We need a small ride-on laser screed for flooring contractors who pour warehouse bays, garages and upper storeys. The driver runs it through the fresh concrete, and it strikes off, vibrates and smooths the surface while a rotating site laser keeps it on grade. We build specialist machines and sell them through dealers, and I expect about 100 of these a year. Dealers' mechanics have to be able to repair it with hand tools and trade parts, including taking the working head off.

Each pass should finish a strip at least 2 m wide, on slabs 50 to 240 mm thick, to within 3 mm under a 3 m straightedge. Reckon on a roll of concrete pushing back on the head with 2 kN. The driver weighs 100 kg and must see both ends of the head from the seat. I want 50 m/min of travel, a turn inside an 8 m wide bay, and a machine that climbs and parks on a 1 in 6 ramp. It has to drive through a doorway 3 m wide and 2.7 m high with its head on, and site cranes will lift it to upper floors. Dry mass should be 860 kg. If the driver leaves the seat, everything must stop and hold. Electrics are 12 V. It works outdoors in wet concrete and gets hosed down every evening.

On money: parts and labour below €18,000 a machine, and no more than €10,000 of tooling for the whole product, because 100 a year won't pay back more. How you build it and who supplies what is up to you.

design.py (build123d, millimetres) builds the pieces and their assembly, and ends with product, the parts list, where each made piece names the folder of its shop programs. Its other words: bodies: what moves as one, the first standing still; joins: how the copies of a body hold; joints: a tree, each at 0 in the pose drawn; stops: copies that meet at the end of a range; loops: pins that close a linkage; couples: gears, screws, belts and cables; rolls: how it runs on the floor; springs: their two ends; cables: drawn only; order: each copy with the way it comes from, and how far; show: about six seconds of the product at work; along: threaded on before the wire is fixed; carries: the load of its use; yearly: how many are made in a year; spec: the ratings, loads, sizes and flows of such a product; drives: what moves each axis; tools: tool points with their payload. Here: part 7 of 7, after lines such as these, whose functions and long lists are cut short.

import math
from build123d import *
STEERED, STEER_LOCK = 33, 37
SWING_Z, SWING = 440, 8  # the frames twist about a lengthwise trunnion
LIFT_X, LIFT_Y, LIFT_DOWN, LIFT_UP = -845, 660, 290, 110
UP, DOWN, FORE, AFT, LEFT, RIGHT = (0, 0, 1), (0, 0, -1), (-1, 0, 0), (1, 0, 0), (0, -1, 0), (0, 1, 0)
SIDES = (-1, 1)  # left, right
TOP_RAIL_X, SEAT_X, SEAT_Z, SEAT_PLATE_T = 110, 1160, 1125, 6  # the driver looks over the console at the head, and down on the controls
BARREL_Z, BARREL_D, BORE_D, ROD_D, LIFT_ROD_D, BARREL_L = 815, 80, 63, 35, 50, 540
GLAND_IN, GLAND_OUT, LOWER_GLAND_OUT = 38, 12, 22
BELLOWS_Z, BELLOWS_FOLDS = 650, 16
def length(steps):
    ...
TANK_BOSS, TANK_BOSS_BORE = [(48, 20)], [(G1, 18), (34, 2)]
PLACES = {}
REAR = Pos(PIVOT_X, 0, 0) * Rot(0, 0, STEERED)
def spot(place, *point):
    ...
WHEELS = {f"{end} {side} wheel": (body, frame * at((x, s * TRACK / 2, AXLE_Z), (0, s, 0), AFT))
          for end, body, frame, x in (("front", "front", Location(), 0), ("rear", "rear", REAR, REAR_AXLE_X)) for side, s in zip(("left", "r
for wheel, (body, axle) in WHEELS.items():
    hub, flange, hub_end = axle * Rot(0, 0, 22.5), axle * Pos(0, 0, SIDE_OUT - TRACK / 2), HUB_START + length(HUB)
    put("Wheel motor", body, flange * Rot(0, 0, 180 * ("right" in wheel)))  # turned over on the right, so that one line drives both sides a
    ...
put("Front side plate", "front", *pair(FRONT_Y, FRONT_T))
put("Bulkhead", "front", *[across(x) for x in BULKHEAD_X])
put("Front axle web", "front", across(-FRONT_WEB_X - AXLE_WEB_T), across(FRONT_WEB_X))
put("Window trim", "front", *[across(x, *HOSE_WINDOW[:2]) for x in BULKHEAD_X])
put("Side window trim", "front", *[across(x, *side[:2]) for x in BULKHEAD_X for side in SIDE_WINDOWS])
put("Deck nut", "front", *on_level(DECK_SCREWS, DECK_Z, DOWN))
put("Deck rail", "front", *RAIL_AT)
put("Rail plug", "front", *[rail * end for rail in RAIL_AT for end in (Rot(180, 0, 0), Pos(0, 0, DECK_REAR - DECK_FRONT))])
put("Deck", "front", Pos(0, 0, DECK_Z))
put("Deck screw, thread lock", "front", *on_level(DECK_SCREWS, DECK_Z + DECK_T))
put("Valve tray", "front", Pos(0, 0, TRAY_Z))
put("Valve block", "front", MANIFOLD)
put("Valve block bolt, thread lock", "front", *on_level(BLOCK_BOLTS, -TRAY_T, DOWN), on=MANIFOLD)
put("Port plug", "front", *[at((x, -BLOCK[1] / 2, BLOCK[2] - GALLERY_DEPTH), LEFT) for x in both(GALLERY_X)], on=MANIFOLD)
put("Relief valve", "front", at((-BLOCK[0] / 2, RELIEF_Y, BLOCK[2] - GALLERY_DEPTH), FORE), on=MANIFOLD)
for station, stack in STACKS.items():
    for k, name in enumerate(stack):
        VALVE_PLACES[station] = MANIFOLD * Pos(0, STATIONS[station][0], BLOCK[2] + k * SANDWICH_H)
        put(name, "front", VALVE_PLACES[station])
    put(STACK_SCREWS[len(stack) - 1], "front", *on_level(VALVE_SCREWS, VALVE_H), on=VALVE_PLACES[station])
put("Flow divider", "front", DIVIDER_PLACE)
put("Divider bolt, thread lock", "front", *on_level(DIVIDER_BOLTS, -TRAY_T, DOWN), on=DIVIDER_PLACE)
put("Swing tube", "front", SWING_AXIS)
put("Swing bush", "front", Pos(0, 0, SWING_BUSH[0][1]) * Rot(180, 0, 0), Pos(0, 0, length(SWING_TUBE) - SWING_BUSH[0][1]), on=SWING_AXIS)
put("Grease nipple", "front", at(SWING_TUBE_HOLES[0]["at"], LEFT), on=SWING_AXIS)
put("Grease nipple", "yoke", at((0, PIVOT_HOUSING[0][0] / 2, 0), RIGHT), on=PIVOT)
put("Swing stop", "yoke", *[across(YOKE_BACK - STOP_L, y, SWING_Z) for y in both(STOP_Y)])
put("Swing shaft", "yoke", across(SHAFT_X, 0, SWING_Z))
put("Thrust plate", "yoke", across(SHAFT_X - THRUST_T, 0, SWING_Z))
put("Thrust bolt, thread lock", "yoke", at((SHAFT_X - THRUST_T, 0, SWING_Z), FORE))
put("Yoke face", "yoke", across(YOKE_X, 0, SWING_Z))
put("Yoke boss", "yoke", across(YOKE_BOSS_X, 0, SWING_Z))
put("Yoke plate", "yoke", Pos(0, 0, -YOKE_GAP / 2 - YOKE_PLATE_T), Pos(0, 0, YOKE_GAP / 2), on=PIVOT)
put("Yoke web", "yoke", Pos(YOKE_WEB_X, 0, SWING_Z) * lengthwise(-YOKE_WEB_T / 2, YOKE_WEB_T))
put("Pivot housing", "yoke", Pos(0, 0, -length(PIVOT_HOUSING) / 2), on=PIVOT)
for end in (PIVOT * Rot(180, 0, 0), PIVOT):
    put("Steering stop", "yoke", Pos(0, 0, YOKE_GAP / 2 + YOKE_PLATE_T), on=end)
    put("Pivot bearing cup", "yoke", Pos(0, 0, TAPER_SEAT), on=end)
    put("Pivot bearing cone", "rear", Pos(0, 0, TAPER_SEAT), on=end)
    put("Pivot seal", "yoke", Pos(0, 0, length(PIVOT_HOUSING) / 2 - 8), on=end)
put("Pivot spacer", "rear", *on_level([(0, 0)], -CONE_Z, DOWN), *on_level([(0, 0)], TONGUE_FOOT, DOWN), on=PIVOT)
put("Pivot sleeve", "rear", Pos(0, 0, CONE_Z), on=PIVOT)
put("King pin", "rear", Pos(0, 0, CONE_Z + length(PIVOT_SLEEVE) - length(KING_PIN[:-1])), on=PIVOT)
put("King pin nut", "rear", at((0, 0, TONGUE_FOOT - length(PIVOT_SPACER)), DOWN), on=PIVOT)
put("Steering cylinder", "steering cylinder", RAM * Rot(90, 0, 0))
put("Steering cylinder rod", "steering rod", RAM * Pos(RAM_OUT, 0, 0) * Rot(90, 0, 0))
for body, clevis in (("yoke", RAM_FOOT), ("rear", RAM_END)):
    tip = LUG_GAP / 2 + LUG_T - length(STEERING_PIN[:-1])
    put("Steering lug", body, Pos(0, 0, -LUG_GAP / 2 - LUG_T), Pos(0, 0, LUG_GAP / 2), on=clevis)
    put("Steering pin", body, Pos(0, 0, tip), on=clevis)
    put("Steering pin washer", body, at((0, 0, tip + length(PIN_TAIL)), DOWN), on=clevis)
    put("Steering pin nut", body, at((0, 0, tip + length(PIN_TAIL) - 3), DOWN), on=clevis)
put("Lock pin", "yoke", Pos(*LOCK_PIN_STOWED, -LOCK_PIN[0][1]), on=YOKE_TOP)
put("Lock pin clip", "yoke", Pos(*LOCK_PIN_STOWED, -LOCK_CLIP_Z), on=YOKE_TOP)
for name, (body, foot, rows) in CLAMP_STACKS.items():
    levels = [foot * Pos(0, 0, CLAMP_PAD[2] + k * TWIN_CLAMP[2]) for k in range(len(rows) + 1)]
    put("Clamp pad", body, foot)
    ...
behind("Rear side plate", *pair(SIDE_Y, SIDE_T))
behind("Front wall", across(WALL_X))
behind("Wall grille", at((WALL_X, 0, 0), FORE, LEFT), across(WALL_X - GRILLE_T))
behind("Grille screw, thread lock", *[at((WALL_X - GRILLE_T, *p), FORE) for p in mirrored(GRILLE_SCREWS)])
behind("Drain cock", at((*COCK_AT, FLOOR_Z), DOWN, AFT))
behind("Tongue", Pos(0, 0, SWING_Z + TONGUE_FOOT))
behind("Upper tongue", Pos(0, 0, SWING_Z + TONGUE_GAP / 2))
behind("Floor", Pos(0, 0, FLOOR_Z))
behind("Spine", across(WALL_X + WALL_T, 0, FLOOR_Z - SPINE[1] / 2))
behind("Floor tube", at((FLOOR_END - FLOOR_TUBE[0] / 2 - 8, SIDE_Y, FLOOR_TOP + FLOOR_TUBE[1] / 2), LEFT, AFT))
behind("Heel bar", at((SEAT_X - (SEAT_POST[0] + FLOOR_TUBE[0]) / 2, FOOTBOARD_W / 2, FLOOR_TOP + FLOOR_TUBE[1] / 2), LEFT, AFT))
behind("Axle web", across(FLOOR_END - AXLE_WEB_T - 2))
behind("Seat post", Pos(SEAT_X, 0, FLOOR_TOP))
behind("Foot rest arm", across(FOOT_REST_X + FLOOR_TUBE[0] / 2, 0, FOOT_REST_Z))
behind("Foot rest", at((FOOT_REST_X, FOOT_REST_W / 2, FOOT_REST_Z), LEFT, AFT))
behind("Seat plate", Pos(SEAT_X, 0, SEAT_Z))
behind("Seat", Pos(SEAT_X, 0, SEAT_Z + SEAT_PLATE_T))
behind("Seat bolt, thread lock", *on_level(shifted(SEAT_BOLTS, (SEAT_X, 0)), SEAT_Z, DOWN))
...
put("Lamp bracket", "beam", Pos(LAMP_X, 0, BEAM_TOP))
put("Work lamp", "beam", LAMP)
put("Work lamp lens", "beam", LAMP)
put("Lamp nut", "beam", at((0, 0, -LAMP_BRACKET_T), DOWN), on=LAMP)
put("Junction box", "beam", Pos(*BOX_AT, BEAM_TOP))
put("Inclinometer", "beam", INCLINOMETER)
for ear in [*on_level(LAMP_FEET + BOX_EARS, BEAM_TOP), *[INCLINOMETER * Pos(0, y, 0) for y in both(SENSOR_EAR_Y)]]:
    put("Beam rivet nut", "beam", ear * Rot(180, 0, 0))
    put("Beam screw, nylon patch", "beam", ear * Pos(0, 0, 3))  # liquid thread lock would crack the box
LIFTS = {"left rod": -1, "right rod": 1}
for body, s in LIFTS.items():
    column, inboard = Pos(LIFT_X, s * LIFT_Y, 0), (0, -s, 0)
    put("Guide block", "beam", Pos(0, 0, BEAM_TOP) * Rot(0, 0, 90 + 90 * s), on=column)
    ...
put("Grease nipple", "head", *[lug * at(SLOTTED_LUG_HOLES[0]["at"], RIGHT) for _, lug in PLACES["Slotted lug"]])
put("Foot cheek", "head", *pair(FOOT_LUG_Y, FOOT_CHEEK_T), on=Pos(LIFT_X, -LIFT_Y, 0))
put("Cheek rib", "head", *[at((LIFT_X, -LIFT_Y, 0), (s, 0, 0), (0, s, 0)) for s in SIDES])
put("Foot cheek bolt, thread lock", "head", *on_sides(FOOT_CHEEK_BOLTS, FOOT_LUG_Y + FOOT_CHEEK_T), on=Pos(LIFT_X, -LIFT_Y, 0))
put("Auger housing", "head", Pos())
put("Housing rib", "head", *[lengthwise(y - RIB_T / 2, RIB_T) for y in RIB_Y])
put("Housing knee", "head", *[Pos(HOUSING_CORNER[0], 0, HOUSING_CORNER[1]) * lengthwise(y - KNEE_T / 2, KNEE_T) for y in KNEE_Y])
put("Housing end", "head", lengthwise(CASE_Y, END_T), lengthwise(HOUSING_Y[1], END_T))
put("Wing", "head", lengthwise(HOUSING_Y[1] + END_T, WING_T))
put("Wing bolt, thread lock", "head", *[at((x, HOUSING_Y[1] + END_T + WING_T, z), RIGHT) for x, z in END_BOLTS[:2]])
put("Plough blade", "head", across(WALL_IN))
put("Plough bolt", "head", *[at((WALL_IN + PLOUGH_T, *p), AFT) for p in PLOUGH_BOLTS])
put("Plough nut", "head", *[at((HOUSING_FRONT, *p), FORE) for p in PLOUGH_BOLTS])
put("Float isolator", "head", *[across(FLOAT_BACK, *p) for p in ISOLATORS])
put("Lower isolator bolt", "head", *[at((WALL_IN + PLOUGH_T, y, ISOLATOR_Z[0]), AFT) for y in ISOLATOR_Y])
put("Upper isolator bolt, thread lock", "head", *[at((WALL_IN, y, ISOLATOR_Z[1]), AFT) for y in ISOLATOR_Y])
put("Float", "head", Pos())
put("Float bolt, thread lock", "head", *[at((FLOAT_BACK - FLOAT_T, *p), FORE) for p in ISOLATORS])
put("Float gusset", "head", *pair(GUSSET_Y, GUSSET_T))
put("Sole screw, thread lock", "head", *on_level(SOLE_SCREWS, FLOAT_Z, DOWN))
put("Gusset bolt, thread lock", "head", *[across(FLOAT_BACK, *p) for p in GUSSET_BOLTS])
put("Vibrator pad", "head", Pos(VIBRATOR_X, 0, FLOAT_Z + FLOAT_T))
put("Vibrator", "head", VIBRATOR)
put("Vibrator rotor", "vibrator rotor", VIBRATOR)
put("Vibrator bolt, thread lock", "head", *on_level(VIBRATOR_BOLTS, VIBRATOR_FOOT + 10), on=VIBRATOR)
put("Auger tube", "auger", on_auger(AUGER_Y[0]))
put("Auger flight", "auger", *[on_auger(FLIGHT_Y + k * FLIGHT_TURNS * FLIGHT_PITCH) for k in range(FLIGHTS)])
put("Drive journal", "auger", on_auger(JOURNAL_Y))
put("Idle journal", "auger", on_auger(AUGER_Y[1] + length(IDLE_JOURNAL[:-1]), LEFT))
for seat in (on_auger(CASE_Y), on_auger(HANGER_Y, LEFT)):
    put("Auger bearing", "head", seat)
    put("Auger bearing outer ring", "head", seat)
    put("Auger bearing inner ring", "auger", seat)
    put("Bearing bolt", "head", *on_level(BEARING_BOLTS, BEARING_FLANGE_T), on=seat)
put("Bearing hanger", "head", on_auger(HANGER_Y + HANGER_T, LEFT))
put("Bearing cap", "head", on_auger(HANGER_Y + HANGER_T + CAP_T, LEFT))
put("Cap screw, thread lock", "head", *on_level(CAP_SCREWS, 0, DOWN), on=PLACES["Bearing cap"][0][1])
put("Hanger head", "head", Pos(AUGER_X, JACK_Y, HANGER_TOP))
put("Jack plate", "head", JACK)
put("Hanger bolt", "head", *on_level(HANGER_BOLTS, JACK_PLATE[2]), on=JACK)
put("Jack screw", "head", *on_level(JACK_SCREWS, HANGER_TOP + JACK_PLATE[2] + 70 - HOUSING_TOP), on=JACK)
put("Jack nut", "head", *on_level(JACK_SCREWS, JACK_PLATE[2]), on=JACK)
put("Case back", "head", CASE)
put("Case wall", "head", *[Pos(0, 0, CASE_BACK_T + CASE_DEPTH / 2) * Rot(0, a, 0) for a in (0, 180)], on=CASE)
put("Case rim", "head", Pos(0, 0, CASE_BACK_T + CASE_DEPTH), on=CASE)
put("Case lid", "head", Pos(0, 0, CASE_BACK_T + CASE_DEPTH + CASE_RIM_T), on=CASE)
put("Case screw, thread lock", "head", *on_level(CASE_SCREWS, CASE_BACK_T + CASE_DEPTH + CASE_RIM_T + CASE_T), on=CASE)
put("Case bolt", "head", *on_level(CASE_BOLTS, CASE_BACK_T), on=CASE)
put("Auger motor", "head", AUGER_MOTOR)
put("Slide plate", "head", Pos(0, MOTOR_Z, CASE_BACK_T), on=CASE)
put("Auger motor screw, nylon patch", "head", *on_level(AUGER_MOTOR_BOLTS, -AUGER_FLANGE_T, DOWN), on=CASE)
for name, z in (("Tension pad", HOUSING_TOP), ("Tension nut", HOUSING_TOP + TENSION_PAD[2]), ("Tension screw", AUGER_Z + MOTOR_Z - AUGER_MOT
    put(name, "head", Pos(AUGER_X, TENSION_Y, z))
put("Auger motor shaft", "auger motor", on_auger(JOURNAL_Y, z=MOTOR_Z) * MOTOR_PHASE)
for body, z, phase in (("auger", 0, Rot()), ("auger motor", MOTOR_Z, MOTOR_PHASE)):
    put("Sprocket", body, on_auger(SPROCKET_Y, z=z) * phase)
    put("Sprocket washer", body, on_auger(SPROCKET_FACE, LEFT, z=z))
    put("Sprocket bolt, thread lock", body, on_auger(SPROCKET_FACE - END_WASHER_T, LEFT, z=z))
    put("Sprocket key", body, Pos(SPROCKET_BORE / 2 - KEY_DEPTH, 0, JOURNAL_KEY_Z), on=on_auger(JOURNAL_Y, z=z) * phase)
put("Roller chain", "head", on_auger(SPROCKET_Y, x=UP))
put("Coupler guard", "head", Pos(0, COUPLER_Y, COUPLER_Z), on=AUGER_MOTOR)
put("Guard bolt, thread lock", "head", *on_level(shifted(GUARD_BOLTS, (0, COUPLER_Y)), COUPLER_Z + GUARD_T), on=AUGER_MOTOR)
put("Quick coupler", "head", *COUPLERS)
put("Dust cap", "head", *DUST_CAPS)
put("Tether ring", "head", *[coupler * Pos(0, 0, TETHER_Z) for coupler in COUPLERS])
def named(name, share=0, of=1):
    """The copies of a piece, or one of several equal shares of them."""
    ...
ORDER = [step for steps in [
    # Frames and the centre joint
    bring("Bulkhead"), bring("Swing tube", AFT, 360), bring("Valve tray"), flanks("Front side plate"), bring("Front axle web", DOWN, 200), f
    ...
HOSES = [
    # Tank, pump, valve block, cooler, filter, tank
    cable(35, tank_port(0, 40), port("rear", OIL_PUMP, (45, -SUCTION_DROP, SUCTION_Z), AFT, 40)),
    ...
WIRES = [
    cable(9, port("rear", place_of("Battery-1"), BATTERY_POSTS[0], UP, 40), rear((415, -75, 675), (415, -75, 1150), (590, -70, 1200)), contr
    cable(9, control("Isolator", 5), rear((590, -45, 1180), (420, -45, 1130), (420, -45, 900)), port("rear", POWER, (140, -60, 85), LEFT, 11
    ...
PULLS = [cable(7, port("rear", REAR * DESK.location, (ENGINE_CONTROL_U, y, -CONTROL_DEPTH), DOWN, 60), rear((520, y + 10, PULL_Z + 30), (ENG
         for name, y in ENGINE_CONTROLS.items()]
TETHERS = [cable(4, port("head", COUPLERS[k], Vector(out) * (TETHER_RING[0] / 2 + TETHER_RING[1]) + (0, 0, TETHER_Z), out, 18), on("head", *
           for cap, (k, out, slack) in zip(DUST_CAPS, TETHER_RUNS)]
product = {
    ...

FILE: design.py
    "couples": [{"follows": "auger motor", "drive": "auger", "between": ["Sprocket-2", "Sprocket-1"], "belt": "Roller chain-1"}],
    "stops": [
        *[{"joint": "swing", "at": s * SWING, "between": ["Swing stop-1", "Bulkhead-2"]} for s in SIDES],
        *[{"joint": "steering", "at": s * STEER_LOCK - STEERED, "between": ["Upper tongue-1", "Steering stop-2"]} for s in SIDES],
    ],
    # The bellows only stretch between their clips and push nothing
    "springs": [{"copy": copy, "from": [body, [LIFT_X, s * LIFT_Y, BELLOWS_Z]], "to": ["beam", [LIFT_X, s * LIFT_Y, BARREL_Z - LOWER_GLAND_OUT]]} for copy, (body, s) in zip(named("Bellows"), LIFTS.items())],
    # Hydraulic drives are rated at 140 bar and peak at 180. Springs shut each wheel's disc brake (800 N m) whenever both sticks rest, or oil or current fails;
    # either stick lifts the brakes, so the wheels roll as the machine steers at rest, the left against the right.
    # The counterbalance valve slows the machine and holds it back downhill. Pilot-operated checks lock the steering, the pitch and each lift.
    "drives": [
        *[{"joint": wheel, "by": [f"Wheel motor-{k}", f"Wheel motor shaft-{k}"], "rated": 600, "peak": 780, "speed": 150, "brake": True} for k, wheel in enumerate(WHEELS, 1)],  # 55 m/min on 32 l/min
        {"joint": "steering", "by": ["Steering cylinder-1", "Steering cylinder rod-1"], "rated": 1050, "peak": 1400, "speed": 18, "brake": True},  # pulling, on its shortest lever
        {"joint": "pitch", "by": ["Pitch cylinder-1", "Pitch cylinder rod-1"], "rated": 2200, "peak": 2850, "speed": 3, "brake": True},  # both cylinders pulling, 490 mm2 each on a 165 mm lever
        *[{"joint": f"{side} lift", "by": [f"Barrel-{k}", f"Piston-{k}"], "rated": 16000, "peak": 20000, "speed": 60, "brake": True} for k, side in enumerate(("left", "right"), 1)],  # lifting, on 1154 mm2
        {"joint": "auger", "by": ["Auger motor-1", "Auger motor shaft-1"], "rated": 235, "peak": 300, "speed": 900},  # 19 l/min
        {"joint": "vibrator", "by": ["Vibrator-1", "Vibrator rotor-1"], "rated": 0.3, "peak": 1, "speed": 27000},
    ],
    "tools": [{"on": "Seat-1", "at": list(spot(REAR, SEAT_X, 0, SEAT_Z + 60)), "payload_kg": 100}],  # the driver
    "rolls": {"along": FORE, "wheels": [[wheel, tyre] for wheel, tyre in zip(WHEELS, named("Tyre"))]},
    "carries": [{"on": ["Seat-1"], "newtons": 1000}],
    # Oil: the load-sensing pump gives up to 36 l/min, 20 bar over the highest load and 180 at most, to six compensated valves, the brake valve and a relief valve.
    #   They work the wheel motors, the steering ram, the pitch cylinders, each lift and the auger motor. Screeding makes 2.5 to 4 kW of heat, and the cooler sheds 5.
    # 12 V: battery 45 Ah and alternator 50 A for a working load of 32 A, through the isolator (200 A) to the starter's post, and from there to the fuse holder.
    #   Fuse 30 A: through the key switch to J1 of the relay board. The engine loom brings the key its start, run and earth wires.
    #   J2: one contact of the stop button and the seat's switch, in series, hold relay K1, which feeds J3 and J4; without current every valve centres, the brakes close and the locks hold steering and head.
    #   The button's other contact lies in the run wire, and stops the engine.
    #   J3, 9 A: the grade controller. It reads joysticks, speed knob, both receivers and the inclinometer (CAN, 0.3 A), and drives twelve valve coils (up to 1.8 A each)
    #   and the brake valve (0.7 A) by the valve loom; it holds its outputs to 8.5 A together. The receivers work the lifts, and the inclinometer the pitch.
    #   With nobody on the seat, K1 opens: the controller, every valve and the vibrator's relay lose their current, and only the engine runs on.
    #   J4, 5 A: the cooler's fan.  J5, 3 A: the lamp, by the controller's plug and the head loom, which also carries CAN.
    #   Fuse 20 A: the vibrator's 15 A feed to the relay in the junction box; a controller output holds that relay.
    # Each lead is drawn as one line with all its cores, and each hose without its end fittings
    "cables": HOSES + WIRES + PULLS + TETHERS,
    "order": ORDER,
    "show": [
        {"move": {"steering": -STEERED}, "seconds": 1.2},
        {"move": {"left lift": -170, "right lift": -170}, "seconds": 1},
        {"move": {"roll": -600, "auger": 1080, "vibrator": 3600, "engine": 3600}, "seconds": 2, "steady": True},
        {"move": {"roll": -900, "auger": 1620, "vibrator": 5400, "engine": 5400, "left lift": -150, "right lift": -185, "pitch": -1.5}, "seconds": 1, "steady": True},
        {"move": {"left lift": 100, "right lift": 100, "pitch": 3, "steering": -60}, "seconds": 1.5},
    ],
    "spec": {
        "grams": 860000,
        "volts": 12, "use": "vehicle, outdoor, wet",
        "flows": [{"of": "hydraulic oil", "bar": 0.1, "bore": 25, **{end: list(spot(place, 0, 0, length(TANK_BOSS) - 2)) for end, (_, place) in zip(("out", "in"), PLACES["Tank boss"])}}],  # through the tank
    },
}
